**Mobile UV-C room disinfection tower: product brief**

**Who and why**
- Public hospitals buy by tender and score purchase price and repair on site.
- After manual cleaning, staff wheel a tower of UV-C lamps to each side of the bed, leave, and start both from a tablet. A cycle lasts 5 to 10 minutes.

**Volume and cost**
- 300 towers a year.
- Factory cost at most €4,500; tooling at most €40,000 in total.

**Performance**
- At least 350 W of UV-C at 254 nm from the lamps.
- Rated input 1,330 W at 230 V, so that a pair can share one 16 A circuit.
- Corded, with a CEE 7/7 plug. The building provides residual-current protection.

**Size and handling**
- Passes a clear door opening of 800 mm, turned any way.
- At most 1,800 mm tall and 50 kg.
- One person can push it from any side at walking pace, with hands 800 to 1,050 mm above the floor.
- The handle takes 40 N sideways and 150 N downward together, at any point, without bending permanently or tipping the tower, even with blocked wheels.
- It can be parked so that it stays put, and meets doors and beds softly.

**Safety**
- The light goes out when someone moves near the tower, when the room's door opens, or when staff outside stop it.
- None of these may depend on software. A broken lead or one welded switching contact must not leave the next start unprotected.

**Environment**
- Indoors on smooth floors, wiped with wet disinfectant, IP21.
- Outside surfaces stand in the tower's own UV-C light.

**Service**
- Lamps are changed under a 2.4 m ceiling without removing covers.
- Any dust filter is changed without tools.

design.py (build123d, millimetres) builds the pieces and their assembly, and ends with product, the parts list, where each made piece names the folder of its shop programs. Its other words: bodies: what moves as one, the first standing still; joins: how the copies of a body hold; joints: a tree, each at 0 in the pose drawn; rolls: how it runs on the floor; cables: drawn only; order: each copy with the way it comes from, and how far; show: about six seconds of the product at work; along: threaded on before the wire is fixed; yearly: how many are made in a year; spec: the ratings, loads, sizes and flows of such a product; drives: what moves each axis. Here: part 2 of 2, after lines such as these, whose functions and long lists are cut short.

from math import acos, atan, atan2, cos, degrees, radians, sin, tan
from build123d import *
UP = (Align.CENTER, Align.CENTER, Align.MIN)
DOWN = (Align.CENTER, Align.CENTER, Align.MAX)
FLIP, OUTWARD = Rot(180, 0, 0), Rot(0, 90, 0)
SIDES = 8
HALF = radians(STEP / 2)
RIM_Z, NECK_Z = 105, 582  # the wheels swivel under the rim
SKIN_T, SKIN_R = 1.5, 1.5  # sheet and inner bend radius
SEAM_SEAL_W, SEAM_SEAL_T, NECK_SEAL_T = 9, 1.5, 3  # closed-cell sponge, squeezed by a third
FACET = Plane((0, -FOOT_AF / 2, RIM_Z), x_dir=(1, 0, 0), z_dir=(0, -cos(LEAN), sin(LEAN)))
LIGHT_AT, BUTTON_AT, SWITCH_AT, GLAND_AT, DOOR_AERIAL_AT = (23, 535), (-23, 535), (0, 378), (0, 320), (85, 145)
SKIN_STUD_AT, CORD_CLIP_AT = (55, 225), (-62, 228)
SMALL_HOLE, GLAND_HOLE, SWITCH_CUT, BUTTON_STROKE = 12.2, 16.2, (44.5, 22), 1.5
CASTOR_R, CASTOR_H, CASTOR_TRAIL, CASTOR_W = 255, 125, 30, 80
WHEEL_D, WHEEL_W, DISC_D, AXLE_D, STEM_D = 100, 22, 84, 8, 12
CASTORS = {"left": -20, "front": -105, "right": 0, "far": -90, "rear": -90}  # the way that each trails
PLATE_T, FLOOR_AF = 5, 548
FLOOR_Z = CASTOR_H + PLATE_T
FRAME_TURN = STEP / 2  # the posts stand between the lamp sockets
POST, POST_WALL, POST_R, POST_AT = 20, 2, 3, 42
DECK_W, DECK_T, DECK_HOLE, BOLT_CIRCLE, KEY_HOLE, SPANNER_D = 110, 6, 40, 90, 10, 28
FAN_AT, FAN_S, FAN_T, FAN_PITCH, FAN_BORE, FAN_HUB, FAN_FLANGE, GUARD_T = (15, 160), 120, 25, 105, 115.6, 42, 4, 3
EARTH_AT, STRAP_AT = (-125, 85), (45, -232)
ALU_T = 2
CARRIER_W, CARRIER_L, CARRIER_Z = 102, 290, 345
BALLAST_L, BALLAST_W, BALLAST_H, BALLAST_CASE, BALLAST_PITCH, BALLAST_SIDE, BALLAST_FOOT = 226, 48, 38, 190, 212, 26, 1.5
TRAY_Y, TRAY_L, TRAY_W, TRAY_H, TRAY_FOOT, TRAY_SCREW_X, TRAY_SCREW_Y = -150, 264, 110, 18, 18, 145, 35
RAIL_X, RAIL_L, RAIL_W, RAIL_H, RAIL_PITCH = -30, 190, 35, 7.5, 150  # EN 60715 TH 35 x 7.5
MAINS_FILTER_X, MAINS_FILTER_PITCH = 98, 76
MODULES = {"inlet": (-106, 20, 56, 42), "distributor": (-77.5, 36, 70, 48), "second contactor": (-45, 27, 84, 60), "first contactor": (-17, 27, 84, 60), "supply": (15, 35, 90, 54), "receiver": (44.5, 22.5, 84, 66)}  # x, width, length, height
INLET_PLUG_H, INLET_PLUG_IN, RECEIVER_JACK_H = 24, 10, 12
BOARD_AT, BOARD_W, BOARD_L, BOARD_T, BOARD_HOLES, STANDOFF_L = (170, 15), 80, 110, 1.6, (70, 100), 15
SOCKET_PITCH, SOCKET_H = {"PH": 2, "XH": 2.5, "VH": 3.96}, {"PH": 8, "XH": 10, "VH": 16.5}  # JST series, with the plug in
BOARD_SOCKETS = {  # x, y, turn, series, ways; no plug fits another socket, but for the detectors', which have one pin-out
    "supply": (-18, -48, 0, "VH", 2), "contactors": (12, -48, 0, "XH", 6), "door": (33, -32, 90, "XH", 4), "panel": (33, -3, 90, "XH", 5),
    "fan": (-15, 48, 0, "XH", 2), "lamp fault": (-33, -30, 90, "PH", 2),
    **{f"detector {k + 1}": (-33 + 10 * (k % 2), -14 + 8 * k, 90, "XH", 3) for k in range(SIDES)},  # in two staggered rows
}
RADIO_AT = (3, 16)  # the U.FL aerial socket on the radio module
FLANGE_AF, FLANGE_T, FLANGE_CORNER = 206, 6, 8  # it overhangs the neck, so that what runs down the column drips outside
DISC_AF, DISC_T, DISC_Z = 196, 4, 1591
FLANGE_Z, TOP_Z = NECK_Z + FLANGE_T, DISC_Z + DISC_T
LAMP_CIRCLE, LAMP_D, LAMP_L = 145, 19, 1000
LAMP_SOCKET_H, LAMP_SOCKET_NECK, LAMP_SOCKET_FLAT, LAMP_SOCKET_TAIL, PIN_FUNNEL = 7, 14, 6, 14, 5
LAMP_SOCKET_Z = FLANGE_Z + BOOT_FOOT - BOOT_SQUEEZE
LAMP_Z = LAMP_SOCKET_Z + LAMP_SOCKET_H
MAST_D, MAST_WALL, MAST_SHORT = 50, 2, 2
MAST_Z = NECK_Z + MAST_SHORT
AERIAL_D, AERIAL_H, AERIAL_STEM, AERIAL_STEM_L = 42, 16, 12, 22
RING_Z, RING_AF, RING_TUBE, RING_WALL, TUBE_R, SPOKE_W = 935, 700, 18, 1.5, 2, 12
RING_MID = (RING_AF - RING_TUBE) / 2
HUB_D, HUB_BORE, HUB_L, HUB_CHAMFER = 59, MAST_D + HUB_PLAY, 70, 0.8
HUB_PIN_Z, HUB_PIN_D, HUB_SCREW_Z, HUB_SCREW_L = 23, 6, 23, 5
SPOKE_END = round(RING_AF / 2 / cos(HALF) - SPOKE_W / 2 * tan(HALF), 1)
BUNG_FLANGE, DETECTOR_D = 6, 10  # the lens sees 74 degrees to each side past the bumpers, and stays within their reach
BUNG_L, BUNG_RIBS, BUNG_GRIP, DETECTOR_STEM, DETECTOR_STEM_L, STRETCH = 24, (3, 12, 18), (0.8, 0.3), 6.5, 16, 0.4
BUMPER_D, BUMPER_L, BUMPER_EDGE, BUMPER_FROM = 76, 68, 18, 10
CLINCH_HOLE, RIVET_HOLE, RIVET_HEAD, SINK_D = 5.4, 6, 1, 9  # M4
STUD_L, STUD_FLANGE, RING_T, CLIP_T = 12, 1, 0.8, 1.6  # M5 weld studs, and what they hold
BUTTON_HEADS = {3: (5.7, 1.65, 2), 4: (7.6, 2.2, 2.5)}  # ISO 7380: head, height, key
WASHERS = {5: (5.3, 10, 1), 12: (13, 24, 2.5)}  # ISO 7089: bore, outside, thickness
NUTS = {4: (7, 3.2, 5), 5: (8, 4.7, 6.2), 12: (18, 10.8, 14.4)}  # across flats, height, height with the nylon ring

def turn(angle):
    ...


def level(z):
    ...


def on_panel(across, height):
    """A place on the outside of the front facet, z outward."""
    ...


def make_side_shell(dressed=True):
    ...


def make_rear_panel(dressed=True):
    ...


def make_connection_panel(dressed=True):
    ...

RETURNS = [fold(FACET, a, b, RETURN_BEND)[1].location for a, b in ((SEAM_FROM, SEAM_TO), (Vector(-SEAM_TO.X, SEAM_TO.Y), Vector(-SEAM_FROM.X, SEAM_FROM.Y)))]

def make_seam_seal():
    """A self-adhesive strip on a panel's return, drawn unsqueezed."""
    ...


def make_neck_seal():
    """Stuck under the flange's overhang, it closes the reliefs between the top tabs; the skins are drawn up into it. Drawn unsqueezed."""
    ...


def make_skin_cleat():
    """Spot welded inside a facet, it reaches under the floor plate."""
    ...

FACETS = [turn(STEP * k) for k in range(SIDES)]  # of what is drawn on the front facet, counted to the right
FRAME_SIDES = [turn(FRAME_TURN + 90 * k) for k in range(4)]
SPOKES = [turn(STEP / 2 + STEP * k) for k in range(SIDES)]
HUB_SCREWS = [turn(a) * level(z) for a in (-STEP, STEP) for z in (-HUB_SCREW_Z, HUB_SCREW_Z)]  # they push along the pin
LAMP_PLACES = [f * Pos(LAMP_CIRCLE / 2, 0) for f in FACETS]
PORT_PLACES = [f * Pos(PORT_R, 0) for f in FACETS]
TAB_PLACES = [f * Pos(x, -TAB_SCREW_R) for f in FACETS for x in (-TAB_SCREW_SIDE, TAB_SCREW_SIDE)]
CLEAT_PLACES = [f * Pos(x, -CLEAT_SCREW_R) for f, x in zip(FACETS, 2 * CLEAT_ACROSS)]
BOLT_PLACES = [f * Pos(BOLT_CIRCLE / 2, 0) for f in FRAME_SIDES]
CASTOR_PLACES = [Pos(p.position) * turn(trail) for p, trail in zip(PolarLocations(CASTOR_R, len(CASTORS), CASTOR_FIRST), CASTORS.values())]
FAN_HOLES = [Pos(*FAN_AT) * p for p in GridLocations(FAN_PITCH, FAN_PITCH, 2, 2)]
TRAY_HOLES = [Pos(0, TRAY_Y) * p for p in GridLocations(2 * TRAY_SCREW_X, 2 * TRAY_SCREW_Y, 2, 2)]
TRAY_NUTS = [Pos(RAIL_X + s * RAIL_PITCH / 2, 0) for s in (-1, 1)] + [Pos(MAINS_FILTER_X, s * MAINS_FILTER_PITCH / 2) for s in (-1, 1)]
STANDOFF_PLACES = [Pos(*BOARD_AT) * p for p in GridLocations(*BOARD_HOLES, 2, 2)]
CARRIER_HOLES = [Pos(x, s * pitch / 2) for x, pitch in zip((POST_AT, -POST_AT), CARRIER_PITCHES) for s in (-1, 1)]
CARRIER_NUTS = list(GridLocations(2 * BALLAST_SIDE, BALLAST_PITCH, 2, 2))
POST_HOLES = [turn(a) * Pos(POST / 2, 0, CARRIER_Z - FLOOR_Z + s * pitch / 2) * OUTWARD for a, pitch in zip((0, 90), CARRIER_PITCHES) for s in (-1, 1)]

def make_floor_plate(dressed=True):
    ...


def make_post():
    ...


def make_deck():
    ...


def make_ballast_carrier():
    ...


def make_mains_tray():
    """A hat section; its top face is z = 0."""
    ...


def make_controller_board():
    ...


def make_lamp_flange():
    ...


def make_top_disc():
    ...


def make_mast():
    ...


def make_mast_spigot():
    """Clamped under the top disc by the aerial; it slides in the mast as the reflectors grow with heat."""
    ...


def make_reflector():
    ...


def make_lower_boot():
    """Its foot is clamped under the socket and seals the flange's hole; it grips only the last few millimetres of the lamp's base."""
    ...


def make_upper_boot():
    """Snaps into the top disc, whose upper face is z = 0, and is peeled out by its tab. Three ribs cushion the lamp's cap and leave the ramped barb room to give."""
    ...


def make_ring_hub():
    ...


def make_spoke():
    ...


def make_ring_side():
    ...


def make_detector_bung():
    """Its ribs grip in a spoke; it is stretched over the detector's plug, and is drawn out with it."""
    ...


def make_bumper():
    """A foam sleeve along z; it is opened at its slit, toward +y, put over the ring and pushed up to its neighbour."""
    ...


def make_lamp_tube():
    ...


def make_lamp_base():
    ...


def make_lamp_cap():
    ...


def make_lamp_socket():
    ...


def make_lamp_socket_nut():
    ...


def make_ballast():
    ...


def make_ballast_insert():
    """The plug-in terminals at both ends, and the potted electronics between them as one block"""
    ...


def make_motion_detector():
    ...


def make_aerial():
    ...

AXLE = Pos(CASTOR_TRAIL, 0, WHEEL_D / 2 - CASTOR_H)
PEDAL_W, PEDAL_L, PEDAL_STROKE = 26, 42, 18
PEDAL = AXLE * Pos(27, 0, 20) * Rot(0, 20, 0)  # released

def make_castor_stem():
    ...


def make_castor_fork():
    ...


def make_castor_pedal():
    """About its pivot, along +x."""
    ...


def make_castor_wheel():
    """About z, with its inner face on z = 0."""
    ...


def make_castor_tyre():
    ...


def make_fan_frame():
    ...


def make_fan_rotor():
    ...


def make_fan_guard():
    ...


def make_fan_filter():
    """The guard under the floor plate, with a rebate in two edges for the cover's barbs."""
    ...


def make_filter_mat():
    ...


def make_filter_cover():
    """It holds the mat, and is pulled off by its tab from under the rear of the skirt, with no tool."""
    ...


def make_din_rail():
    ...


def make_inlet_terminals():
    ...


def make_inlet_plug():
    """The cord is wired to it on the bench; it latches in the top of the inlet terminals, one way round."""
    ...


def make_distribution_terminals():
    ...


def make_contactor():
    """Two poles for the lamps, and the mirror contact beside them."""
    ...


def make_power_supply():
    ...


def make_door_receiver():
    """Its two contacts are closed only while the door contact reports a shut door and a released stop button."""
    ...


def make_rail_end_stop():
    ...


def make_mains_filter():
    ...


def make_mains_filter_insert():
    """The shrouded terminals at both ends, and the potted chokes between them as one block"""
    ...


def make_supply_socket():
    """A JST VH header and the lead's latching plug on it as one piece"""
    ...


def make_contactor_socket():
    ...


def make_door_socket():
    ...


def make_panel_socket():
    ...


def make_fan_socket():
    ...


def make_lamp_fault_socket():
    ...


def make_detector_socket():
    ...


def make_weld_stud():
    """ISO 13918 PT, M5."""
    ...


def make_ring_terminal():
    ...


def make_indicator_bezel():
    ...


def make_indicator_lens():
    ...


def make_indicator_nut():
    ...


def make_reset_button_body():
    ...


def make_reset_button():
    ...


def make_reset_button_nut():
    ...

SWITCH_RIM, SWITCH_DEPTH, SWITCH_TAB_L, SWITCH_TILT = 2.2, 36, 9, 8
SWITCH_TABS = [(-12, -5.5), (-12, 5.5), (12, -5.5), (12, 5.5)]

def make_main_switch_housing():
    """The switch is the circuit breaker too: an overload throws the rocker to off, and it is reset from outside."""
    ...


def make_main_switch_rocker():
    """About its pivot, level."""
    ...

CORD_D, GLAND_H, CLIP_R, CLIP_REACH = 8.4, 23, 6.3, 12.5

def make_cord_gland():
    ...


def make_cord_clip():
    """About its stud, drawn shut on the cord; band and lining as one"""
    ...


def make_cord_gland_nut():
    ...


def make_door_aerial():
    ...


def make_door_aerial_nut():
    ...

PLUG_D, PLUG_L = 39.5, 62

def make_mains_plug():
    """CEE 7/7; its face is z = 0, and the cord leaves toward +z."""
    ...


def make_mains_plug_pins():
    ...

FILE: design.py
# Bought: fasteners

def shank(d, length):
    with BuildPart() as thread:
        Cylinder(d / 2, length, align=DOWN)
        chamfer(thread.edges().sort_by(Axis.Z)[0], min(0.12 * d, 0.6))
    return thread.part


def key_socket(across_flats, top, depth):
    with BuildPart() as socket:
        with BuildSketch(Plane.XY.offset(top)):
            RegularPolygon(across_flats / 2, 6, major_radius=False)
        extrude(amount=-depth)
    return socket.part


def button_screw(d, length):
    head, height, key = BUTTON_HEADS[d]
    with BuildPart() as screw:
        with BuildSketch(Plane.XZ):
            with BuildLine():
                Polyline((0.62 * key, height), (0, height), (0, 0), (head / 2, 0), (head / 2, 0.15 * height))
                RadiusArc((head / 2, 0.15 * height), (0.62 * key, height), -0.55 * head)
            make_face()
        revolve(axis=Axis.Z)
        add(shank(d, length))
        add(key_socket(key, height, 0.6 * height), mode=Mode.SUBTRACT)
    return screw.part


def make_short_screw():
    return button_screw(4, 6)


def make_skin_screw():
    return button_screw(4, 10)


def make_carrier_screw():
    return button_screw(4, 14)


def make_fan_screw():
    return button_screw(4, 20)


def make_board_screw():
    return button_screw(3, 6)


def make_reflector_screw():
    with BuildPart() as screw:
        Cone(2, 4.48, 2.48, align=DOWN)
        add(shank(4, 16))
        add(key_socket(2.5, 0, 1.5), mode=Mode.SUBTRACT)
    return screw.part


def make_column_bolt():
    with BuildPart() as screw:
        Cylinder(5, 6, align=UP)
        chamfer(screw.edges().sort_by(Axis.Z)[-1], 0.5)
        add(shank(6, 12))
        add(key_socket(5, 6, 3.3), mode=Mode.SUBTRACT)
    return screw.part


def make_hub_set_screw():
    with BuildPart() as screw:
        add(shank(4, HUB_SCREW_L))
        add(key_socket(2, 0, 2), mode=Mode.SUBTRACT)
    return screw.part


def make_hub_pin():
    with BuildPart() as pin:
        Cylinder(HUB_PIN_D / 2, 60)
        chamfer(pin.edges().filter_by(GeomType.CIRCLE), 0.5)
        Hole(HUB_PIN_D / 2 - 1.2)
    return pin.part


def hex_nut(d, locking):
    across_flats, height, overall = NUTS[d]
    with BuildPart() as nut:
        with BuildSketch():
            RegularPolygon(across_flats / 2, 6, major_radius=False)
        extrude(amount=height)
        if locking:
            with Locations((0, 0, height)):
                Cone(0.47 * across_flats, 0.4 * across_flats, overall - height, align=UP)
        Hole(d / 2)
    return nut.part


def make_castor_nut():
    return hex_nut(12, True)


def make_fan_nut():
    return hex_nut(4, True)


def make_stud_nut():
    return hex_nut(5, True)


def plain_washer(d):
    bore, outside, thickness = WASHERS[d]
    with BuildPart() as washer:
        Cylinder(outside / 2, thickness, align=UP)
        Hole(bore / 2)
    return washer.part


def make_castor_washer():
    return plain_washer(12)


def make_stud_washer():
    return plain_washer(5)


def make_rivet_nut():
    """Drawn before it is set, without the collar that folds out behind the wall"""
    with BuildPart() as nut:
        Cylinder(4.5, RIVET_HEAD, align=UP)
        Cylinder(RIVET_HOLE / 2, 10, align=DOWN)
        Hole(2)
        with Locations((0, 0, RIVET_HEAD)):
            Hole(2.35, 6.5)
    return nut.part


def make_clinch_nut():
    with BuildPart() as nut:
        Cylinder(3.95, 2, align=UP)
        Cylinder(CLINCH_HOLE / 2, 0.9, align=DOWN)
        Hole(2)
    return nut.part


def make_standoff():
    with BuildPart() as standoff:
        with BuildSketch():
            RegularPolygon(2.75, 6, major_radius=False, rotation=30)
        extrude(amount=STANDOFF_L)
        add(shank(3, 6))
        with Locations((0, 0, STANDOFF_L)):
            Hole(1.5, 6)
    return standoff.part


# Where the pieces stand
CASTOR_SEATS = [level(CASTOR_H) * p for p in CASTOR_PLACES]
WHEELS = [seat * AXLE * Rot(side * 90, 0, 0) * level(CASTOR_W / 2 - WHEEL_W) for seat in CASTOR_SEATS for side in (-1, 1)]
POSTS = [f * Pos(POST_AT, POST_AT, FLOOR_Z) for f in FRAME_SIDES]
CARRIERS = [f * Plane.YZ.offset(POST_AT + POST / 2 + RIVET_HEAD).location * Pos(0, CARRIER_Z) for f in FRAME_SIDES]
BALLASTS = [c * Pos(x, 0, ALU_T) for c in CARRIERS for x in (-BALLAST_SIDE, BALLAST_SIDE)]
TRAY = Pos(0, TRAY_Y, FLOOR_Z + TRAY_H)
ON_RAIL = {name: TRAY * Pos(x, 0) for name, (x, *_) in MODULES.items()}
MAINS_FILTER = TRAY * Pos(MAINS_FILTER_X, 0)
BOARD = Pos(*BOARD_AT, FLOOR_Z + STANDOFF_L)
ON_BOARD = {name: BOARD * Pos(x, y, BOARD_T) * turn(angle) for name, (x, y, angle, *_) in BOARD_SOCKETS.items()}
FAN_TOP = FLOOR_Z + FAN_T
FAN = Pos(*FAN_AT, FAN_TOP) * FLIP
SKINS = FACETS[::2]  # connection panel, right shell, rear panel, left shell
BEHIND_SKIN = level(-SKIN_T) * FLIP
EARTH_STUDS = [Pos(*EARTH_AT, FLOOR_Z) * turn(-90), *[f * p * turn(180) for p in (Pos(*STRAP_AT, FLOOR_Z), on_panel(*SKIN_STUD_AT) * BEHIND_SKIN) for f in SKINS]]
EARTH_RINGS = [stud * level(STUD_FLANGE) for stud in EARTH_STUDS]
CLIP_STUD = on_panel(*CORD_CLIP_AT) * turn(-32) * BEHIND_SKIN * Pos(CLIP_REACH, 0)  # the cord runs through the clip along y
CORD_CLIP = CLIP_STUD * level(STUD_FLANGE)
STUD_WASHERS = [*[ring * level(RING_T) for ring in EARTH_RINGS], CORD_CLIP * level(CLIP_T)]
SPOKE_TIP = Pos(SPOKE_END, 0, RING_Z) * OUTWARD
DETECTORS = [s * SPOKE_TIP * level(BUNG_FLANGE) for s in SPOKES]
BUMPER_X = RING_MID * tan(HALF) - BUMPER_FROM - BUMPER_L / 2
BUMPERS = [f * Pos(side * BUMPER_X, -RING_MID, RING_Z) * OUTWARD for f in FACETS for side in (-1, 1)]
AERIAL = level(TOP_Z)
FILTER = Pos(*FAN_AT, CASTOR_H)
SEAM_SEALS = [f * face for f in SKINS[::2] for face in RETURNS]
ROCKER = on_panel(*SWITCH_AT) * level(SWITCH_RIM / 2) * Rot(0, SWITCH_TILT, 0)
PLUG = Pos(-310, -330, PLUG_D / 2) * Rot(-90, 0, 0)

if __name__ == "__main__":
    side_shell, skin_cleat, post, carrier, reflector = make_side_shell(), make_skin_cleat(), make_post(), make_ballast_carrier(), make_reflector()
    spoke, ring_side, bung, bumper = make_spoke(), make_ring_side(), make_detector_bung(), make_bumper()
    lower_boot, upper_boot, lamp_socket, lamp_socket_nut = make_lower_boot(), make_upper_boot(), make_lamp_socket(), make_lamp_socket_nut()
    lamp_tube, lamp_base, lamp_cap = make_lamp_tube(), make_lamp_base(), make_lamp_cap()
    ballast, ballast_insert, detector = make_ballast(), make_ballast_insert(), make_motion_detector()
    stem, fork, pedal, wheel, tyre = make_castor_stem(), make_castor_fork(), make_castor_pedal(), make_castor_wheel(), make_castor_tyre()
    contactor, end_stop, detector_socket = make_contactor(), make_rail_end_stop(), make_detector_socket()
    short_screw, skin_screw, carrier_screw, fan_screw, board_screw = make_short_screw(), make_skin_screw(), make_carrier_screw(), make_fan_screw(), make_board_screw()
    reflector_screw, column_bolt, set_screw, clinch_nut, standoff = make_reflector_screw(), make_column_bolt(), make_hub_set_screw(), make_clinch_nut(), make_standoff()
    castor_nut, castor_washer, fan_nut, rivet_nut, seam_seal = make_castor_nut(), make_castor_washer(), make_fan_nut(), make_rivet_nut(), make_seam_seal()
    weld_stud, ring_terminal, stud_washer, stud_nut = make_weld_stud(), make_ring_terminal(), make_stud_washer(), make_stud_nut()
    assembly = Compound(children=[
        level(CASTOR_H) * make_floor_plate(),  # Floor plate-1
        *[p * post for p in POSTS],  # Post
        *[p * hole * rivet_nut for p in POSTS for hole in POST_HOLES],  # Rivet nut
        level(NECK_Z - DECK_T) * turn(FRAME_TURN) * make_deck(),  # Deck-1
        *[p * stem for p in CASTOR_SEATS],  # Castor stem
        *[p * fork for p in CASTOR_SEATS],  # Castor fork
        *[p * PEDAL * pedal for p in CASTOR_SEATS],  # Castor pedal
        *[p * wheel for p in WHEELS],  # Castor wheel
        *[p * tyre for p in WHEELS],  # Castor tyre
        *[p * level(PLATE_T) * castor_washer for p in CASTOR_SEATS],  # Castor washer
        *[p * level(PLATE_T + WASHERS[12][2]) * castor_nut for p in CASTOR_SEATS],  # Castor nut
        FAN * make_fan_frame(),  # Fan frame-1
        FAN * make_fan_rotor(),  # Fan rotor-1
        FILTER * make_fan_filter(),  # Fan filter-1
        FILTER * make_filter_mat(),  # Filter mat-1
        FILTER * make_filter_cover(),  # Filter cover-1
        Pos(*FAN_AT, FAN_TOP + GUARD_T) * make_fan_guard(),  # Fan guard-1
        *[level(CASTOR_H - GUARD_T) * p * FLIP * fan_screw for p in FAN_HOLES],  # Fan screw
        *[level(FAN_TOP + GUARD_T) * p * carrier_screw for p in FAN_HOLES],  # Guard screw
        *[seat * p * way * fan_nut for seat, way in ((level(FLOOR_Z + FAN_FLANGE), Location()), (level(FAN_TOP - FAN_FLANGE), FLIP)) for p in FAN_HOLES],  # Fan nut
        *[level(FLOOR_Z) * p * standoff for p in STANDOFF_PLACES],  # Standoff
        BOARD * make_controller_board(),  # Controller board-1
        ON_BOARD["supply"] * make_supply_socket(),  # Supply socket-1
        ON_BOARD["contactors"] * make_contactor_socket(),  # Contactor socket-1
        ON_BOARD["door"] * make_door_socket(),  # Door socket-1
        ON_BOARD["panel"] * make_panel_socket(),  # Panel socket-1
        ON_BOARD["fan"] * make_fan_socket(),  # Fan socket-1
        ON_BOARD["lamp fault"] * make_lamp_fault_socket(),  # Lamp fault socket-1
        *[ON_BOARD[f"detector {k + 1}"] * detector_socket for k in range(SIDES)],  # Detector socket
        *[level(FLOOR_Z + STANDOFF_L + BOARD_T) * p * board_screw for p in STANDOFF_PLACES],  # Board screw
        *[c * carrier for c in CARRIERS],  # Ballast carrier
        *[c * p * FLIP * clinch_nut for c in CARRIERS for p in CARRIER_NUTS],  # Carrier clinch nut
        *[c * p * level(ALU_T) * carrier_screw for c in CARRIERS for p in CARRIER_HOLES],  # Carrier screw
        *[p * ballast for p in BALLASTS],  # Ballast
        *[p * ballast_insert for p in BALLASTS],  # Ballast terminals
        *[c * p * level(ALU_T + BALLAST_FOOT) * short_screw for c in CARRIERS for p in CARRIER_NUTS],  # Ballast screw, thread lock
        TRAY * make_mains_tray(),  # Mains tray-1
        *[TRAY * p * level(-ALU_T) * FLIP * clinch_nut for p in TRAY_NUTS],  # Tray clinch nut
        *[level(FLOOR_Z + ALU_T) * p * short_screw for p in TRAY_HOLES],  # Tray screw, thread lock
        TRAY * Pos(RAIL_X, 0) * make_din_rail(),  # DIN rail-1
        MAINS_FILTER * make_mains_filter(),  # Mains filter-1
        MAINS_FILTER * make_mains_filter_insert(),  # Mains filter terminals-1
        *[TRAY * p * level(1) * short_screw for p in TRAY_NUTS],  # Switchgear screw, thread lock
        ON_RAIL["inlet"] * make_inlet_terminals(),  # Inlet terminals-1
        ON_RAIL["inlet"] * make_inlet_plug(),  # Inlet plug-1
        ON_RAIL["distributor"] * make_distribution_terminals(),  # Distribution terminals-1
        *[ON_RAIL[name] * contactor for name in ("first contactor", "second contactor")],  # Contactor
        ON_RAIL["supply"] * make_power_supply(),  # Power supply-1
        ON_RAIL["receiver"] * make_door_receiver(),  # Door receiver-1
        *[ON_RAIL[name] * Pos(side * (MODULES[name][1] / 2 + 3.5), 0) * end_stop for name, side in (("inlet", -1), ("receiver", 1))],  # Rail end stop
        *[p * weld_stud for p in EARTH_STUDS],  # Earth stud
        *[p * ring_terminal for p in EARTH_RINGS],  # Earth ring terminal
        CLIP_STUD * weld_stud,  # Clip stud-1
        CORD_CLIP * make_cord_clip(),  # Cord clip-1
        *[p * stud_washer for p in STUD_WASHERS],  # Stud washer
        *[p * level(WASHERS[5][2]) * stud_nut for p in STUD_WASHERS],  # Stud nut
        level(NECK_Z) * make_lamp_flange(),  # Lamp flange-1
        level(NECK_Z) * make_neck_seal(),  # Neck seal-1
        *[level(NECK_Z - DECK_T) * p * FLIP * column_bolt for p in BOLT_PLACES],  # Column bolt, thread lock
        level(MAST_Z) * make_mast(),  # Mast-1
        level(RING_Z) * make_ring_hub(),  # Ring hub-1
        level(RING_Z + HUB_PIN_Z) * OUTWARD * make_hub_pin(),  # Hub pin-1
        *[s * Pos(MAST_D / 2 + HUB_SCREW_L, 0, RING_Z) * OUTWARD * set_screw for s in HUB_SCREWS],  # Hub set screw, thread lock
        *[s * Pos(HUB_D / 2, 0, RING_Z) * spoke for s in SPOKES],  # Spoke
        *[f * Pos(0, -RING_MID, RING_Z) * ring_side for f in FACETS],  # Handle ring side
        *[s * SPOKE_TIP * bung for s in SPOKES],  # Detector bung
        *[p * detector for p in DETECTORS],  # Motion detector
        *[p * bumper for p in BUMPERS],  # Bumper
        *[f * level(FLANGE_Z) * reflector for f in FACETS],  # Reflector
        *[level(NECK_Z) * p * FLIP * reflector_screw for p in PORT_PLACES],  # Lower reflector screw
        *[AERIAL * p * reflector_screw for p in PORT_PLACES],  # Upper reflector screw
        level(DISC_Z) * make_top_disc(),  # Top disc-1
        level(DISC_Z) * make_mast_spigot(),  # Mast spigot-1
        AERIAL * make_aerial(),  # Aerial-1
        *[level(LAMP_SOCKET_Z) * p * lamp_socket for p in LAMP_PLACES],  # Lamp socket
        *[level(FLANGE_Z) * p * lamp_socket_nut for p in LAMP_PLACES],  # Lamp socket nut
        *[level(FLANGE_Z) * p * lower_boot for p in LAMP_PLACES],  # Lower boot
        *[level(LAMP_Z) * p * lamp_tube for p in LAMP_PLACES],  # UV-C lamp
        *[level(LAMP_Z) * p * lamp_base for p in LAMP_PLACES],  # Ceramic base
        *[level(LAMP_Z) * p * lamp_cap for p in LAMP_PLACES],  # Ceramic cap
        *[AERIAL * p * upper_boot for p in LAMP_PLACES],  # Upper boot
        *[turn(a) * side_shell for a in (90, 270)],  # Side shell
        turn(180) * make_rear_panel(),  # Rear panel-1
        Location() * make_connection_panel(),  # Connection panel-1
        *[p * seam_seal for p in SEAM_SEALS],  # Seam seal
        *[level(CASTOR_H) * p * skin_cleat for p in CLEAT_PLACES],  # Skin cleat
        *[level(CASTOR_H - SKIN_T) * p * FLIP * short_screw for p in CLEAT_PLACES],  # Cleat screw, thread lock
        *[level(NECK_Z - SKIN_T) * p * FLIP * clinch_nut for p in TAB_PLACES],  # Skin clinch nut
        *[level(FLANGE_Z) * p * skin_screw for p in TAB_PLACES],  # Skin screw
        on_panel(*LIGHT_AT) * make_indicator_bezel(),  # Indicator bezel-1
        on_panel(*LIGHT_AT) * make_indicator_lens(),  # Indicator lens-1
        on_panel(*LIGHT_AT) * make_indicator_nut(),  # Indicator nut-1
        on_panel(*BUTTON_AT) * make_reset_button_body(),  # Reset button body-1
        on_panel(*BUTTON_AT) * make_reset_button(),  # Reset button-1
        on_panel(*BUTTON_AT) * make_reset_button_nut(),  # Reset button nut-1
        on_panel(*SWITCH_AT) * make_main_switch_housing(),  # Main switch housing-1
        ROCKER * make_main_switch_rocker(),  # Main switch rocker-1
        on_panel(*GLAND_AT) * make_cord_gland(),  # Cord gland-1
        on_panel(*GLAND_AT) * make_cord_gland_nut(),  # Cord gland nut-1
        on_panel(*DOOR_AERIAL_AT) * make_door_aerial(),  # Door aerial-1
        on_panel(*DOOR_AERIAL_AT) * make_door_aerial_nut(),  # Door aerial nut-1
        PLUG * make_mains_plug(),  # Mains plug-1
        PLUG * make_mains_plug_pins(),  # Mains plug pins-1
    ])

# Wiring
CORE_D, SIGNAL_D, LAMP_LEAD_D, COAX_D, BEND_FACTOR = 2.6, 2.6, 4.5, 1.8, 3.3  # cores of 1.5 mm2; all insulation in the column is fluoropolymer
LIVE, NEUTRAL, EARTH = "brown plastic", "blue plastic", "green plastic"
TERMINAL_Z, LOOM_Z, CHAIN_Z = 172, 190, 225


def at(place, x=0, y=0, z=0):
    return (place * Pos(x, y, z)).position


def lead(d, finish, *corners, slack=False):
    """A cable from corner to corner. It turns each on its least radius or, if slack, as widely as the corners allow."""
    points = [Vector(c) for c in corners]
    runs = [b - a for a, b in zip(points, points[1:])]
    through = [(points[0], runs[0])]
    for corner, before, after in zip(points[1:], runs, runs[1:]):
        angle = radians(before.get_angle(after))
        back = max(BEND_FACTOR * d * tan(angle / 2), slack * 0.49 * min(before.length, after.length))
        through += [(corner - before.normalized() * back, before), (corner + after.normalized() * back, after)] if angle > 0.01 else [(corner, after)]
    through.append((points[-1], runs[-1]))
    return {"d": d, "finish": finish, "through": [["frame", [round(v, 2) for v in p], [round(v, 3) for v in way.normalized()]] for p, way in through]}


def terminal(name, side, pole, poles=3, z=TERMINAL_Z):
    """Where a wire enters a module on the rail; side -1 is the front."""
    x, width, length, _ = MODULES[name]
    return Vector(x + (pole - (poles - 1) / 2) * width / poles, TRAY_Y + side * length / 2, z)


def filter_tab(side, pole):
    return at(MAINS_FILTER, 26 * pole - 13, side * 38, 28)


def jumper(finish, a, b, y):
    return lead(CORE_D, finish, a, (a.X, y, a.Z), (b.X, y, b.Z), b)


def on_plug(name, along=0):
    """Where a cable enters a plug on the controller, so many ways from its middle."""
    series = BOARD_SOCKETS[name][3]
    return at(ON_BOARD[name], along * SOCKET_PITCH[series], z=SOCKET_H[series])


def to_board(name, *corners, z=LOOM_Z, along=0):
    """A signal cable that drops into its socket on the controller."""
    plug = on_plug(name, along)
    return lead(SIGNAL_D, "grey plastic", *corners, (plug.X, plug.Y, z), plug)


def switch_tab(k):
    return [at(on_panel(*SWITCH_AT), *SWITCH_TABS[k], -SWITCH_DEPTH - SWITCH_TAB_L - out) for out in (0, 18 - 6 * (k % 2))]


def ballast_end(k, end, across, high):
    return at(BALLASTS[k], across, end * (BALLAST_CASE / 2 + 3), high)


def hanging(point, z=CHAIN_Z):
    return Vector(point.X, point.Y, z)


def chain(d, finish, ballasts, high):
    """Loops from each ballast's lower terminals to the next one's."""
    ends = [(ballast_end(k, -1, 9, high), ballast_end(k + 1, -1, -9, high)) for k in ballasts]
    return [lead(d, finish, a, hanging(a), hanging(b), b) for a, b in ends]


def mains_cord():
    """Between its clip and the inlet plug it lies in a loop, so that the panel can be set aside before anything is unplugged."""
    plug, gland, floor = at(ON_RAIL["inlet"], z=RAIL_H + MODULES["inlet"][3] + INLET_PLUG_H), on_panel(*GLAND_AT), CORD_D / 2
    clipped = [at(CORD_CLIP, -CLIP_REACH, y, CLIP_R) for y in (38, 7, -7, -32)]
    loop = [plug + (0, 0, 70), (-165, -85, 280), (-205, -75, 195), (-175, -160, 152), (-118, -212, 166)]
    inside = [plug, *loop, *clipped, at(gland, z=-62), at(gland, z=-8)]
    outside = [at(gland, z=GLAND_H), at(gland, z=58), (75, -275, 310), (130, -300, 190), (128, -304, floor)]
    on_floor = [(60, -170), (-20, -90), (-237, -70), (-350, -10), (-500, -70), (-480, -210), (-390, -120), (-310, -120)]
    return lead(CORD_D, "black rubber", *inside, *outside, *[(x, y, floor) for x, y in on_floor], at(PLUG, z=PLUG_L + 50), at(PLUG, z=PLUG_L), slack=True)


def mains_wiring():
    wires = []
    for pole, core in enumerate((LIVE, NEUTRAL)):
        z, out = TERMINAL_Z + 6 * pole, 4 * pole
        inlet, tab = terminal("inlet", 1, 2 - pole), filter_tab(1, pole)
        wires += [  # the switch's leads hang in loops too
            lead(CORE_D, core, inlet, inlet + (0, 14, 0), inlet + (0, 14, 75), (-100 - out, -105 + out, 385 + out), (-50, -150 + 2 * out, 300 + 2 * out), *switch_tab(pole)[::-1]),
            lead(CORE_D, core, *switch_tab(2 + pole), (50, -150 + 2 * out, 300 + 2 * out), (tab.X, -98 + 2 * out, 385), tab + (0, 14, 0), tab),
            jumper(core, filter_tab(-1, pole), terminal("first contactor", -1, pole, z=z), -212 - out),
            jumper(core, terminal("first contactor", -1, pole, z=z + 11), terminal("supply", -1, 2 + pole, 4, z + 11), -205),
            jumper(core, terminal("first contactor", 1, pole, z=z), terminal("second contactor", 1, pole, z=z), -98),
            jumper(core, terminal("second contactor", -1, pole, z=z), terminal("distributor", -1, 1 + pole, z=z), -202),
        ]
    inlet, (main, *straps) = terminal("inlet", 1, 0), EARTH_RINGS
    barrel = lambda ring, out=0: at(ring, 17.8 + out, 0, 2)
    wires.append(lead(CORE_D, EARTH, inlet, inlet + (0, 35, 0), barrel(main, 110), barrel(main)))
    return wires + [lead(CORE_D, EARTH, barrel(low), barrel(low, 80), barrel(high, 60), barrel(high)) for low, high in zip(straps[:4], straps[4:])]  # slack to lift a skin aside


def lamp_wiring():
    wires = []
    for first, pole, way in ((0, 2, [(10, -103, 213), (70, -70, 213)]), (4, 0, [(-95, -60, 213)])):  # two banks of four
        feed, end = terminal("distributor", 1, pole), ballast_end(first, -1, -9, 21)
        wires += [lead(LAMP_LEAD_D, "white plastic", feed, feed + (0, 22, 0), feed + (0, 22, 41), *way, hanging(end, 213), end), *chain(LAMP_LEAD_D, "white plastic", range(first, first + 3), 21)]
    for k, place in enumerate(LAMP_PLACES):
        start, socket = ballast_end(k, 1, 0, 22), at(place, z=FLANGE_Z - LAMP_SOCKET_TAIL)
        wires.append(lead(LAMP_LEAD_D, "white plastic", start, start + (0, 0, 40), socket - (0, 0, 30), socket))
    return wires


def control_wiring():
    supply, fault = terminal("supply", 1, 1.5, 4, 186), ballast_end(0, -1, -9, 30)
    wires = [to_board("supply", supply, supply + (0, 16, 0), (130, -89, supply.Z), z=supply.Z), to_board("lamp fault", fault, hanging(fault, LOOM_Z)), *chain(SIGNAL_D, "grey plastic", range(SIDES - 1), 30)]
    for contactor, along, y, z in (("first contactor", -2, -85, LOOM_Z), ("second contactor", 0, -81, LOOM_Z + 3)):
        coil = terminal(contactor, 1, 0.5, z=z)
        wires.append(to_board("contactors", coil, (coil.X, y, coil.Z), (on_plug("contactors", along).X - 15, y, coil.Z), z=coil.Z, along=along))
    first, second = (terminal(f"{name} contactor", 1, 2, z=LOOM_Z - 5) for name in ("first", "second"))  # the mirror contacts, in series
    door = terminal("receiver", 1, 1, z=LOOM_Z + 8)
    wires += [jumper("grey plastic", first, second, -97), to_board("contactors", first + (0, 0, 11), (first.X, -77, LOOM_Z + 6), (170, -77, LOOM_Z + 6), z=LOOM_Z + 6, along=2)]
    wires.append(to_board("door", door, door + (0, 16, 0), (185, door.Y + 16, door.Z), z=door.Z))
    for place, along, depth, x in ((LIGHT_AT, -1.5, 24, 40), (BUTTON_AT, 1.5, 23, 28)):
        wires.append(to_board("panel", at(on_panel(*place), z=-depth), at(on_panel(*place), z=-depth - 14), (x, -122, 470), (x + 10, -165, 340), (x + 110, -160, 230), z=LOOM_Z + 20, along=along))
    aerial, jack = on_panel(*DOOR_AERIAL_AT), at(ON_RAIL["receiver"], z=RAIL_H + MODULES["receiver"][3] + RECEIVER_JACK_H)
    wires.append(lead(COAX_D, "black plastic", at(aerial, z=-12), at(aerial, z=-25), (175, -185, 160), (150, -130, 260), jack + (0, 0, 35), jack))
    wires.append(to_board("fan", at(FAN, FAN_S / 2 - 0.2, 0, 6), at(FAN, FAN_S / 2 + 25, 0, 6), z=175))
    for k, (detector, spoke) in enumerate(zip(DETECTORS, SPOKES)):  # fed in at the spoke's tip, plug first, it drops down the mast; the bight lets the bung be drawn out
        low, y = 132 + 4 * (abs(2 * k + 1 - SIDES) + k // 4), at(ON_BOARD[f"detector {k + 1}"]).Y  # those from the far side pass under the others
        wires.append(to_board(f"detector {k + 1}", at(detector, z=-DETECTOR_STEM_L), at(spoke, 10, 0, RING_Z), at(spoke, 10, 0, low), (105, y, low), (105, y, LOOM_Z - 6), z=LOOM_Z - 6))
    radio = at(BOARD, *RADIO_AT, BOARD_T)
    return wires + [lead(COAX_D, "black plastic", at(AERIAL, z=-AERIAL_STEM_L), (0, 0, DISC_Z - 50), (0, 15, DISC_Z - 120), (0, 15, LOOM_Z), hanging(radio, LOOM_Z), radio)]


def copies(name, count=1, first=1):
    return [f"{name}-{k}" for k in range(first, first + count)]


def made(folder, material, finish, **more):
    return {"folder": folder, "material": material, "finish": finish, **more}


def bought(name, finish, material, grams, *threads):
    return {"bought": name, "finish": finish, "material": material, "grams": grams, **({"threads": list(threads)} if threads else {})}


def standard(name):
    return {"bought": name, "material": STAINLESS, "finish": STEEL}


def thread(male, d, pitch, start, end):
    return {"male": male, "d": d, "pitch": pitch, "from": [0, 0, start], "to": [0, 0, end]}


def put(names, way=(0, 0, 1), travel=30):
    return {"put": names, "from": [round(v, 4) for v in way], "travel": travel}


def toward(place, x=0, y=0, z=0):
    """A direction of a place, in the product's frame."""
    return at(place, x, y, z) - at(place)


def path(names, *moves):
    return {"put": names, "path": [[round(v, 2) for v in move] for move in moves]}


def hinge(name, on, place, **more):
    """About the z axis of a place; the body that it moves has its name."""
    return {"name": name, "type": "hinge", "on": on, "moves": name, "at": [round(v, 3) for v in at(place)], "axis": [round(v, 5) for v in toward(place, z=1)], **more}


STAINLESS, SHEET_ALU, STEEL = "stainless steel 304", "aluminium 5052-H32", "stainless steel"
BRUSHED, DARK_SILICONE = "brushed stainless steel", "#23262b rubber"
CASTOR = "twin-wheel medical castor 100 mm, M12 stem, total brake, ball bearings, 80 kg"
LAMP = "UV-C pellet amalgam lamp 19 x 1000, 150 W, G10q, ozone-free, shatter coated"
BALLAST = "electronic preheat ballast 230 V, for one amalgam lamp of 150 W 1.8 A, with lamp-fault contact and thermal cut-out"
EMC_FILTER = "mains EMC filter 250 V 10 A, chassis mount"
FAN_UNIT = "axial fan 120 x 120 x 25, brushless motor 12 V DC 0.3 A, 2300 rpm, ball bearings"
INDICATOR = "red LED indicator 12 V DC 15 mA, metal bezel M12"
PUSH_BUTTON = "momentary stainless push button M12, flush, 36 V 2 A"
MAIN_SWITCH = "snap-in mains rocker switch with thermal circuit breaker, 2 poles, 250 V 10 A, splash-proof, for a cut-out of 44.5 x 22"

GLAND = "nylon cable gland M16 x 1.5 with strain relief and lock nut"
INLET = "plug-in DIN rail terminal block with its keyed, latching plug, L N PE, 2.5 mm2, 24 A"
DETECTOR = "passive infrared motion sensor 10 mm, 3.3 V, wide-angle lens of 150 degrees, 5 m; its output is closed through 4k7 only while it has power and sees no motion"
DOOR_RECEIVER = "radio safety receiver 12 V 0.1 A, two guided contacts, as a set with its door contact and stop button"
LAMP_SOCKET = "ceramic lamp socket G10q, 4 pins with funnel entries, 600 V 2 A, with ring nut"
MAINS_PLUG = "mains plug CEE 7/7, 16 A, moulded on H05RR-F 3G1.5"  # of the 5 m of cord only what lies near the tower is drawn
WHEEL_NAMES = [f"{name} wheel {side}" for name in CASTORS for side in "ab"]
SKIN_OF_FACET = ["Connection panel-1", *3 * ["Side shell-1"], "Rear panel-1", *3 * ["Side shell-2"]]
RAIL_MODULES = ["Inlet terminals-1", "Distribution terminals-1", *copies("Contactor", 2), "Power supply-1", "Door receiver-1", *copies("Rail end stop", 2)]
HEADERS = ["Supply socket-1", "Contactor socket-1", "Door socket-1", "Panel socket-1", "Fan socket-1", "Lamp fault socket-1", *copies("Detector socket", SIDES)]
PANELS = ["Connection panel-1", "Rear panel-1"]
UNDER_SEAL = (0, 0, -NECK_SEAL_T - 0.3)  # a skin goes in this much low, and its screws draw it up
OUT_OF_PANEL = FACET.z_dir


def skin_group(name, sheet, studs=(), fittings=()):
    """A skin is welded first, and then gets its nuts, its earth strap and its fittings."""
    facets = [k for k, owner in enumerate(SKIN_OF_FACET) if owner == sheet]
    n = 5 + SKIN_OF_FACET[::2].index(sheet)
    inside = toward(EARTH_STUDS[n], z=1)
    welded = [*[put([f"Skin cleat-{k + 1}"], toward(FACETS[k], y=1)) for k in facets], put([f"Earth stud-{n + 1}", *studs], inside, 15)]
    nuts = put([nut for k in facets for nut in copies("Skin clinch nut", 2, 2 * k + 1)], (0, 0, -1), 5)
    strap = [put([f"{piece}-{n + 1}"], inside, 15) for piece in ("Earth ring terminal", "Stud washer", "Stud nut")]
    seals = [put([f"Seam seal-{k + 1}"], toward(place, z=1), 10) for k, place in enumerate(SEAM_SEALS) if PANELS[k // 2] == sheet]
    return {"group": name, "steps": [{"put": [sheet]}, *welded, nuts, *strap, *seals, *fittings]}


def carrier_steps(k):
    out = toward(CARRIERS[k], z=1)
    ballasts = [put([f"Ballast-{n}", f"Ballast terminals-{n}"], out) for n in (2 * k + 1, 2 * k + 2)]
    group = [{"put": [f"Ballast carrier-{k + 1}"]}, put(copies("Carrier clinch nut", 4, 4 * k + 1), -out), *ballasts, put(copies("Ballast screw, thread lock", 4, 4 * k + 1), out)]
    return [{"group": f"carrier {k + 1}", "steps": group}, put([f"@carrier {k + 1}"], out, 100), put(copies("Carrier screw", 4, 4 * k + 1), out)]


product = {
    "name": "Mobile UV-C room disinfection tower",
    "yearly": 300,
    "pieces": {
        "Floor plate": made("floor_plate", STAINLESS, STEEL),
        "Post": made("post", STAINLESS, STEEL),
        "Deck": made("deck", STAINLESS, STEEL),
        "Side shell": made("side_shell", STAINLESS, BRUSHED),
        "Rear panel": made("rear_panel", STAINLESS, BRUSHED),
        "Connection panel": made("connection_panel", STAINLESS, BRUSHED),
        "Skin cleat": made("skin_cleat", STAINLESS, STEEL),
        "Ballast carrier": made("ballast_carrier", SHEET_ALU, "aluminium"),
        "Mains tray": made("mains_tray", SHEET_ALU, "aluminium"),
        "Controller board": made("controller_board", "FR4", "green plastic"),
        "Lamp flange": made("lamp_flange", STAINLESS, BRUSHED),
        "Mast": made("mast", STAINLESS, STEEL),
        "Mast spigot": made("mast_spigot", "aluminium 6061-T6", "aluminium"),
        "Top disc": made("top_disc", STAINLESS, BRUSHED),
        "Reflector": made("reflector", "aluminium 6063-T6", "polished aluminium"),
        "Lower boot": made("lower_boot", "silicone", DARK_SILICONE),
        "Upper boot": made("upper_boot", "silicone", DARK_SILICONE),
        "Ring hub": made("ring_hub", STAINLESS, STEEL),
        "Spoke": made("spoke", STAINLESS, BRUSHED),
        "Handle ring side": made("ring_side", STAINLESS, BRUSHED),
        "Detector bung": made("detector_bung", "silicone", DARK_SILICONE),
        "Neck seal": made("neck_seal", "foam", "black foam"),  # both seals are closed-cell silicone sponge
        "Seam seal": made("seam_seal", "foam", "black foam"),
        "Bumper": made("bumper", "foam", "black foam"),
        "UV-C lamp": bought(LAMP, "#6ff2ff glass", "glass", 115),
        "Ceramic base": bought(LAMP, "white ceramic", "ceramic", 14),
        "Ceramic cap": bought(LAMP, "white ceramic", "ceramic", 14),
        "Lamp socket": bought(LAMP_SOCKET, "white ceramic", "ceramic", 14, thread(True, LAMP_SOCKET_NECK, 1, 0, -LAMP_SOCKET_TAIL)),
        "Lamp socket nut": bought("panel nut M14 x 1, 17 across flats", "nickel", "brass", 4, thread(False, LAMP_SOCKET_NECK, 1, -FLANGE_T, -FLANGE_T - 4)),
        "Ballast": bought(BALLAST, "aluminium", "aluminium", 180),
        "Ballast terminals": bought(BALLAST, "#3a3d42 plastic", "PA6 V0", 270),
        "Motion detector": bought(DETECTOR, "white plastic", "HDPE", 2),
        "Aerial": bought("puck antenna 2.4 GHz, 42 mm, M12 stud, with coaxial lead", "black plastic", "ASA", 45, thread(True, AERIAL_STEM, 1.75, 0, -AERIAL_STEM_L)),
        "Castor stem": bought(CASTOR, "zinc steel", "steel", 75, thread(True, STEM_D, 1.75, 0, 25)),
        "Castor fork": bought(CASTOR, "#b9bdc0 plastic", "PA6-GF30", 205),
        "Castor pedal": bought(CASTOR, "#5a5f63 plastic", "PA6-GF30", 11),
        "Castor wheel": bought(CASTOR, "#6f7477 plastic", "PA6", 80),
        "Castor tyre": bought(CASTOR, "#1c1d1f rubber", "TPU", 45),
        "Castor washer": standard("ISO7089 M12"),
        "Castor nut": standard("ISO7040 M12"),
        "Fan frame": bought(FAN_UNIT, "black plastic", "PBT-GF30", 100),
        "Fan rotor": bought(FAN_UNIT, "black plastic", "PBT-GF30", 70),
        "Fan filter": bought("finger guard for a snap-on filter, 120 mm, holes on 105", "black plastic", "ABS", 16),
        "Filter mat": bought("washable filter mat, open-cell foam of 45 ppi, 120 x 5", "black foam", "foam", 2),
        "Filter cover": bought("snap-on filter retainer, 120 mm", "black plastic", "ABS", 14),
        "Fan guard": bought("finger guard, 120 mm, holes on 105", "black plastic", "ABS", 16),
        "Fan screw": standard("ISO7380 M4x20"),
        "Fan nut": standard("ISO10511 M4"),
        "DIN rail": bought("DIN rail TH 35 x 7.5, 190 long", "zinc steel", "steel", 62),
        "Inlet terminals": bought(INLET, "grey plastic", "PA6 V0", 30),
        "Inlet plug": bought(INLET, "grey plastic", "PA6 V0", 15),
        "Distribution terminals": bought("DIN rail distribution terminal block, L N PE, 2.5 mm2, 24 A", "grey plastic", "PA6 V0", 60),
        "Contactor": bought("modular contactor, 2 poles, 230 V 20 A, coil 12 V DC 2 W, with mirror contact", "#d8dad6 plastic", "PA6 V0", 160),
        "Power supply": bought("DIN rail power supply 230 V to 12 V DC, 2 A, 24 W, fused", "#3a3d42 plastic", "PC V0", 120),
        "Door receiver": bought(DOOR_RECEIVER, "#e0b81c plastic", "PA6 V0", 140),
        "Rail end stop": bought("DIN rail end stop, snap-on, 7 mm", "grey plastic", "PA6", 7),
        "Mains filter": bought(EMC_FILTER, "tin", "steel", 110),
        "Mains filter terminals": bought(EMC_FILTER, "black plastic", "PA6 V0", 50),
        "Supply socket": bought("connector JST VH, 2 ways, 10 A, header with its latching plug", "white plastic", "PA6", 1.3),
        "Contactor socket": bought("connector JST XH, 6 ways, 3 A, header with its plug", "white plastic", "PA6", 1.3),
        "Door socket": bought("connector JST XH, 4 ways, 3 A, header with its plug", "white plastic", "PA6", 0.9),
        "Panel socket": bought("connector JST XH, 5 ways, 3 A, header with its plug", "white plastic", "PA6", 1.1),
        "Fan socket": bought("connector JST XH, 2 ways, 3 A, header with its plug", "white plastic", "PA6", 0.5),
        "Lamp fault socket": bought("connector JST PH, 2 ways, 2 A, header with its plug", "white plastic", "PA6", 0.3),
        "Detector socket": bought("connector JST XH, 3 ways, 3 A, header with its plug", "white plastic", "PA6", 0.7),
        "Standoff": bought("hexagon standoff M3 x 15, male-female", "nickel", "brass", 3, thread(True, 3, 0.5, 0, -6), thread(False, 3, 0.5, STANDOFF_L, STANDOFF_L - 6)),
        **{name: bought("stainless weld stud ISO 13918 PT, M5 x 12", STEEL, STAINLESS, 1.8, thread(True, 5, 0.8, 2, STUD_L)) for name in ("Earth stud", "Clip stud")},
        "Cord clip": bought("rubber-lined P-clip for 8 mm, band of 12, M5", "zinc steel", "steel", 5.8),
        "Earth ring terminal": bought("insulated ring terminal M5, 1.5 mm2", "tin", "copper", 1),
        "Stud washer": standard("ISO7089 M5"),
        "Stud nut": standard("ISO7040 M5"),
        "Rivet nut": bought("stainless blind rivet nut M4, flat head, grip 0.5 to 3", STEEL, STAINLESS, 1.4, thread(False, 4, 0.7, -5.5, -10)),
        "Indicator bezel": bought(INDICATOR, "chrome", "brass", 12, thread(True, 12, 1, 0, -14)),
        "Indicator lens": bought(INDICATOR, "#ff2a2a plastic", "PC", 0.2),
        "Indicator nut": bought("panel nut M12 x 1, 15 across flats", "nickel", "brass", 1.7, thread(False, 12, 1, -SKIN_T, -SKIN_T - 2.5)),
        "Reset button body": bought(PUSH_BUTTON, STEEL, STAINLESS, 7, thread(True, 12, 0.75, 0, -12)),
        "Reset button": bought(PUSH_BUTTON, STEEL, STAINLESS, 1),
        "Reset button nut": bought("panel nut M12 x 0.75, 14 across flats", "nickel", "brass", 1.5, thread(False, 12, 0.75, -SKIN_T, -SKIN_T - 3)),
        "Main switch housing": bought(MAIN_SWITCH, "black plastic", "PA6 V0", 33),
        "Main switch rocker": bought(MAIN_SWITCH, "black plastic", "PA6 V0", 5),
        "Cord gland": bought(GLAND, "black plastic", "PA6", 7, thread(True, 16, 1.5, 0, -8)),
        "Cord gland nut": bought("nylon lock nut M16 x 1.5", "black plastic", "PA6", 1.5, thread(False, 16, 1.5, -SKIN_T, -SKIN_T - 5)),
        "Door aerial": bought("stud antenna 2.4 GHz, 22 mm, M16, sealed, with coaxial lead and SMA plug", "black plastic", "ASA", 12, thread(True, 16, 1.5, 0, -12)),
        "Door aerial nut": bought("panel nut M16 x 1.5, 19 across flats", "nickel", "brass", 3, thread(False, 16, 1.5, -SKIN_T, -SKIN_T - 3)),
        "Mains plug": bought(MAINS_PLUG, "black plastic", "PVC", 40),
        "Mains plug pins": bought(MAINS_PLUG, "nickel", "brass", 5),
        **{name: {"bought": "CLINCH M4"} for name in ("Carrier clinch nut", "Tray clinch nut")},
        "Skin clinch nut": {"bought": "CLINCH M4", "material": "stainless steel 420", "finish": STEEL},  # hardened, to clinch in 304
        **{name: standard("ISO7380 M4x6") for name in ("Ballast screw, thread lock", "Switchgear screw, thread lock", "Tray screw, thread lock", "Cleat screw, thread lock")},
        **{name: standard("ISO7380 M4x14") for name in ("Carrier screw", "Guard screw")},
        **{name: standard("ISO10642 M4x16") for name in ("Lower reflector screw", "Upper reflector screw")},
        "Skin screw": standard("ISO7380 M4x10"),
        "Board screw": standard("ISO7380 M3x6"),
        "Column bolt, thread lock": standard("ISO4762 M6x12"),
        "Hub set screw, thread lock": standard("ISO4026 M4x5"),
        "Hub pin": bought("spring pin ISO 8752, 6 x 60", STEEL, "stainless spring steel 301", 8),
    },
    "bodies": {
        "frame": ["Floor plate-1"],
        **{f"{name} swivel": [f"Castor fork-{k + 1}"] for k, name in enumerate(CASTORS)},
        **{f"{name} brake": [f"Castor pedal-{k + 1}"] for k, name in enumerate(CASTORS)},
        **{name: [f"Castor wheel-{k + 1}", f"Castor tyre-{k + 1}"] for k, name in enumerate(WHEEL_NAMES)},
        "fan": ["Fan rotor-1"],
        "reset button": ["Reset button-1"],
        "main switch": ["Main switch rocker-1"],
    },
    "joins": [  # frame, mast and ring are TIG welded, the studs stud welded, the cleats spot welded
        *[[post, plate, "weld"] for post in copies("Post", 4) for plate in ("Floor plate-1", "Deck-1")],
        *[[f"Rivet nut-{k + 1}", f"Post-{k // 4 + 1}", "crimp"] for k in range(16)],
        *[[stud, sheet, "weld"] for stud, sheet in zip(copies("Earth stud", 9), 5 * ["Floor plate-1"] + SKIN_OF_FACET[::2])],
        ["Clip stud-1", "Connection panel-1", "weld"],
        ["Mast-1", "Lamp flange-1", "weld"],
        *[["Hub pin-1", other, "press"] for other in ("Ring hub-1", "Mast-1")],  # a slotted pin that springs open; drawn as it sits
        *[[spoke, "Ring hub-1", "weld"] for spoke in copies("Spoke", SIDES)],
        *[[f"Handle ring side-{k + 1}", f"Spoke-{(k - back) % SIDES + 1}", "weld"] for k in range(SIDES) for back in (2, 3)],
        *[[f"Detector bung-{k}", f"{other}-{k}", "press"] for k in range(1, SIDES + 1) for other in ("Spoke", "Motion detector")],
        *[[f"Bumper-{k + 1}", f"Handle ring side-{k // 2 + 1}", "snap"] for k in range(2 * SIDES)],  # sprung over the tube at its slit
        *[[f"Lower boot-{k}", f"{other}-{k}", "press"] for k in range(1, SIDES + 1) for other in ("Lamp socket", "Ceramic base")],
        *[[boot, "Top disc-1", "snap"] for boot in copies("Upper boot", SIDES)],
        *[[f"Skin cleat-{k + 1}", sheet, "weld"] for k, sheet in enumerate(SKIN_OF_FACET)],
        *[[f"Skin clinch nut-{k + 1}", SKIN_OF_FACET[k // 2], "press"] for k in range(2 * SIDES)],
        *[[f"Carrier clinch nut-{k + 1}", f"Ballast carrier-{k // 4 + 1}", "press"] for k in range(16)],
        *[[nut, "Mains tray-1", "press"] for nut in copies("Tray clinch nut", 4)],
        *[[module, "DIN rail-1", "snap"] for module in RAIL_MODULES],
        *[[header, "Controller board-1", "solder"] for header in HEADERS],
        ["Main switch housing-1", "Connection panel-1", "snap"],
        ["Filter cover-1", "Fan filter-1", "snap"],
        ["Neck seal-1", "Lamp flange-1", "glue"],  # the seals are self-adhesive
        *[[f"Seam seal-{k + 1}", PANELS[k // 2], "glue"] for k in range(4)],
    ],
    "joints": [
        *[hinge(f"{name} swivel", "frame", seat) for name, seat in zip(CASTORS, CASTOR_SEATS)],
        *[hinge(name, f"{name.split()[0]} swivel", place) for name, place in zip(WHEEL_NAMES, WHEELS)],
        *[hinge(f"{name} brake", f"{name} swivel", seat * PEDAL * Rot(-90, 0, 0), range=[0, PEDAL_STROKE], holds_by=[f"Castor pedal-{k + 1}", f"Castor fork-{k + 1}"])
          for k, (name, seat) in enumerate(zip(CASTORS, CASTOR_SEATS))],
        hinge("fan", "frame", FAN),
        hinge("main switch", "frame", ROCKER * Rot(90, 0, 0), range=[0, 2 * SWITCH_TILT], holds_by=["Main switch rocker-1", "Main switch housing-1"]),
        hinge("reset button", "frame", on_panel(*BUTTON_AT) * FLIP, range=[0, BUTTON_STROKE]) | {"type": "slide"},  # its return spring is inside the unit
    ],
    "drives": [{"joint": "fan", "by": ["Fan frame-1", "Fan rotor-1"], "rated": 0.008, "peak": 0.016, "speed": 13800, "brake": False}],
    "rolls": {"along": [0, 1, 0], "wheels": [[name, f"Castor tyre-{k + 1}"] for k, name in enumerate(WHEEL_NAMES)]},
    # Rails: 230 V 5.8 A from the cord, through the main switch with its 10 A breaker and the filter; 12 V 1 A from the 2 A power supply; 3.3 V 0.5 A from the controller's converter.
    # Lamps: the filter feeds two contactors in series, then the distribution terminals and two banks of four ballasts (three cores); four cores run from each ballast to its socket.
    # Outputs of the controller, each a MOSFET and a two-core cable: both contactor coils (0.17 A each, the first through a latch, the second through the watchdog), the fan (0.3 A) and the red light.
    # Door and stop: each coil gets its 12 V through one contact of the door receiver (four cores), so an open door, the stop button, a lost link or a pulled plug cuts both.
    # Motion: the fields of neighbouring detectors (three cores each) overlap from 0.5 m off the axis. Motion, an open lead or a shorted one clears latch and watchdog without the processor.
    # Other inputs (two cores each): reset button, the ballasts' fault chain, and the contactors' mirror contacts, without which the latch won't set.
    # Plugs: the supply's is a VH, the fault chain's a PH. The rest are XH, told apart by their ways: fan 2, detectors 3, door receiver 4, light with button 5, coils with mirror contacts 6.
    # Earth: from the inlet terminals to a stud of its own on the floor plate, and by a strap from there to each of the four skins. The rail bonds the distribution terminals,
    # and so the ballasts; flange, mast, ring, reflectors and top disc are bonded by their welds and bare screwed joints.
    # A cable of several cores is drawn as one, without the ties that hold the harness
    "cables": [mains_cord(), *mains_wiring(), *lamp_wiring(), *control_wiring()],
    "order": [
        {"put": ["Floor plate-1"]},
        put(copies("Post", 4)),
        put(["Deck-1"]),
        put(copies("Earth stud", 5)),
        *[put(copies("Rivet nut", 2, 4 * k + 2 * n + 1), toward(p * POST_HOLES[2 * n], z=1)) for k, p in enumerate(POSTS) for n in (0, 1)],
        put(["Fan frame-1", "Fan rotor-1"]),
        *[put([f"Fan nut-{k + 1}", f"Fan nut-{k + 5}"], (at(hole) - Vector(FAN_AT)).normalized(), 20) for k, hole in enumerate(FAN_HOLES)],
        put(["Fan filter-1"], (0, 0, -1)),
        put(copies("Fan screw", 4), (0, 0, -1)),
        {"group": "filter", "steps": [{"put": ["Filter cover-1"]}, put(["Filter mat-1"])]},
        put(["@filter"], (0, 0, -1), 15),
        put(["Fan guard-1"]),
        put(copies("Guard screw", 4)),
        *[put([f"Castor stem-{k + 1}", f"Castor fork-{k + 1}", f"Castor pedal-{k + 1}", *copies("Castor wheel", 2, 2 * k + 1), *copies("Castor tyre", 2, 2 * k + 1)], (0, 0, -1), 40) for k in range(len(CASTORS))],
        put(copies("Castor washer", len(CASTORS))),
        put(copies("Castor nut", len(CASTORS))),
        put(copies("Standoff", 4)),
        {"group": "controller", "steps": [{"put": ["Controller board-1"]}, put(HEADERS)]},
        put(["@controller"]),
        put(copies("Board screw", 4)),
        {"group": "ring", "steps": [
            {"put": ["Ring hub-1"]},
            *[put([f"Spoke-{k + 1}"], toward(s, 1)) for k, s in enumerate(SPOKES)],
            put(copies("Handle ring side", SIDES)),
        ]},
        {"group": "top", "steps": [{"put": ["Top disc-1"]}, put(["Aerial-1"]), put(["Mast spigot-1"], (0, 0, -1))]},
        *[{"group": f"detector {k}", "steps": [{"put": [f"Detector bung-{k}"]}, put([f"Motion detector-{k}"], toward(s, 1))]} for k, s in enumerate(SPOKES, 1)],
        {"group": "column", "steps": [
            {"put": ["Lamp flange-1"]},
            put(["Mast-1"]),
            put(["@ring"], travel=720),
            put(["Hub pin-1"], (1, 0, 0), 65),
            *[put([f"Hub set screw, thread lock-{k + 1}"], toward(s, 1), 15) for k, s in enumerate(HUB_SCREWS)],
            *[put([f"@detector {k}"], toward(s, 1), 40) for k, s in enumerate(SPOKES, 1)],
            *[path([f"Reflector-{k + 1}"], toward(f, 140), (0, 0, 400)) for k, f in enumerate(FACETS)],
            put(copies("Lower reflector screw", SIDES), (0, 0, -1)),
            *[path([f"{name}-{k + 1}"], (0, 0, lift), toward(f, 60)) for name, lift in (("Lower boot", 5), ("Lamp socket", 55)) for k, f in enumerate(FACETS)],
            put(copies("Lamp socket nut", SIDES), (0, 0, -1)),
            put(["@top"]),
            put(copies("Upper reflector screw", SIDES)),
            put(["Neck seal-1"], (0, 0, -1)),
        ]},
        put(["@column"]),
        *[path([f"Column bolt, thread lock-{k + 1}"], (0, 0, -40), toward(f, 120)) for k, f in enumerate(FRAME_SIDES)],
        *[step for k in range(4) for step in carrier_steps(k)],
        {"group": "tray", "steps": [
            {"put": ["Mains tray-1"]},
            put(copies("Tray clinch nut", 4), (0, 0, -1), 5),
            put(["DIN rail-1"]),
            put(["Mains filter-1", "Mains filter terminals-1"]),
            put(copies("Switchgear screw, thread lock", 4)),
            put(["Inlet terminals-1", "Inlet plug-1"], travel=80),
            *[put([module], travel=80) for module in RAIL_MODULES[1:]],
        ]},
        path(["@tray"], (0, 0, 25), (0, -200, 0)),
        put(copies("Tray screw, thread lock", 4)),
        *[put(copies(name, 5)) for name in ("Earth ring terminal", "Stud washer", "Stud nut")],
        skin_group("right skin", "Side shell-1"),
        skin_group("left skin", "Side shell-2"),
        skin_group("rear skin", "Rear panel-1"),
        skin_group("front skin", "Connection panel-1", ["Clip stud-1"], [
            put(["Indicator bezel-1", "Indicator lens-1"], OUT_OF_PANEL),
            put(["Reset button body-1", "Reset button-1"], OUT_OF_PANEL),
            put(["Main switch housing-1", "Main switch rocker-1"], OUT_OF_PANEL),
            put(["Cord gland-1", "Door aerial-1"], OUT_OF_PANEL),
            put(["Indicator nut-1", "Reset button nut-1", "Cord gland nut-1", "Door aerial nut-1"], -OUT_OF_PANEL, 25),
            *[put([name], -OUT_OF_PANEL, 15) for name in ("Cord clip-1", "Stud washer-10", "Stud nut-10")],
        ]),
        path(["@right skin"], UNDER_SEAL, (300, 0, 0)),
        path(["@left skin"], UNDER_SEAL, (-300, 0, 0)),
        path(["@rear skin"], UNDER_SEAL, (0, 100, 0)),
        path(["@front skin"], UNDER_SEAL, (0, -100, 0)),  # its leads are plugged in while it stands 150 out
        *[path(copies("Skin screw", 2, 2 * k + 1), (0, 0, 20), toward(f, y=-320)) for k, f in enumerate(FACETS)],
        put(copies("Cleat screw, thread lock", SIDES), (0, 0, -1), 15),
        *[put([f"UV-C lamp-{k}", f"Ceramic base-{k}", f"Ceramic cap-{k}"], travel=LAMP_L + 20) for k in range(1, SIDES + 1)],  # under a low ceiling a lamp's top goes up through the disc, and its foot swings in
        put(copies("Upper boot", SIDES), travel=40),
        *[put(copies("Bumper", 2, 2 * k + 1), toward(f, y=-1), 60) for k, f in enumerate(FACETS)],
        put(["Mains plug-1", "Mains plug pins-1"]),  # it comes with its cord, which is drawn through gland and clip and wired to the inlet plug on the bench
    ],
    "show": [
        {"move": {f"{name} swivel": -90 - trail for name, trail in CASTORS.items()} | {"main switch": 2 * SWITCH_TILT}, "seconds": 0.7},
        {"move": {"roll": 400}, "seconds": 1.8},
        {"move": {"front brake": PEDAL_STROKE, "right brake": PEDAL_STROKE}, "seconds": 0.5},
        {"move": {"main switch": 0}, "seconds": 0.4},
        {"move": {"reset button": BUTTON_STROKE}, "seconds": 0.2},
        {"move": {"reset button": 0}, "seconds": 0.2},
        {"light": True, "move": {"fan": 3600}, "seconds": 2.5, "steady": True},
    ],
    "spec": {
        "grams": 38000,
        "size": [None, None, 1600],
        "volts": 230, "watts": 1330, "ip": 21,
        "loads": [{"on": "Handle ring side-1", "newtons": 40, "way": [0, 1, 0]}, {"on": "Handle ring side-1", "newtons": 150, "way": [0, 0, -1]}],
    },
}
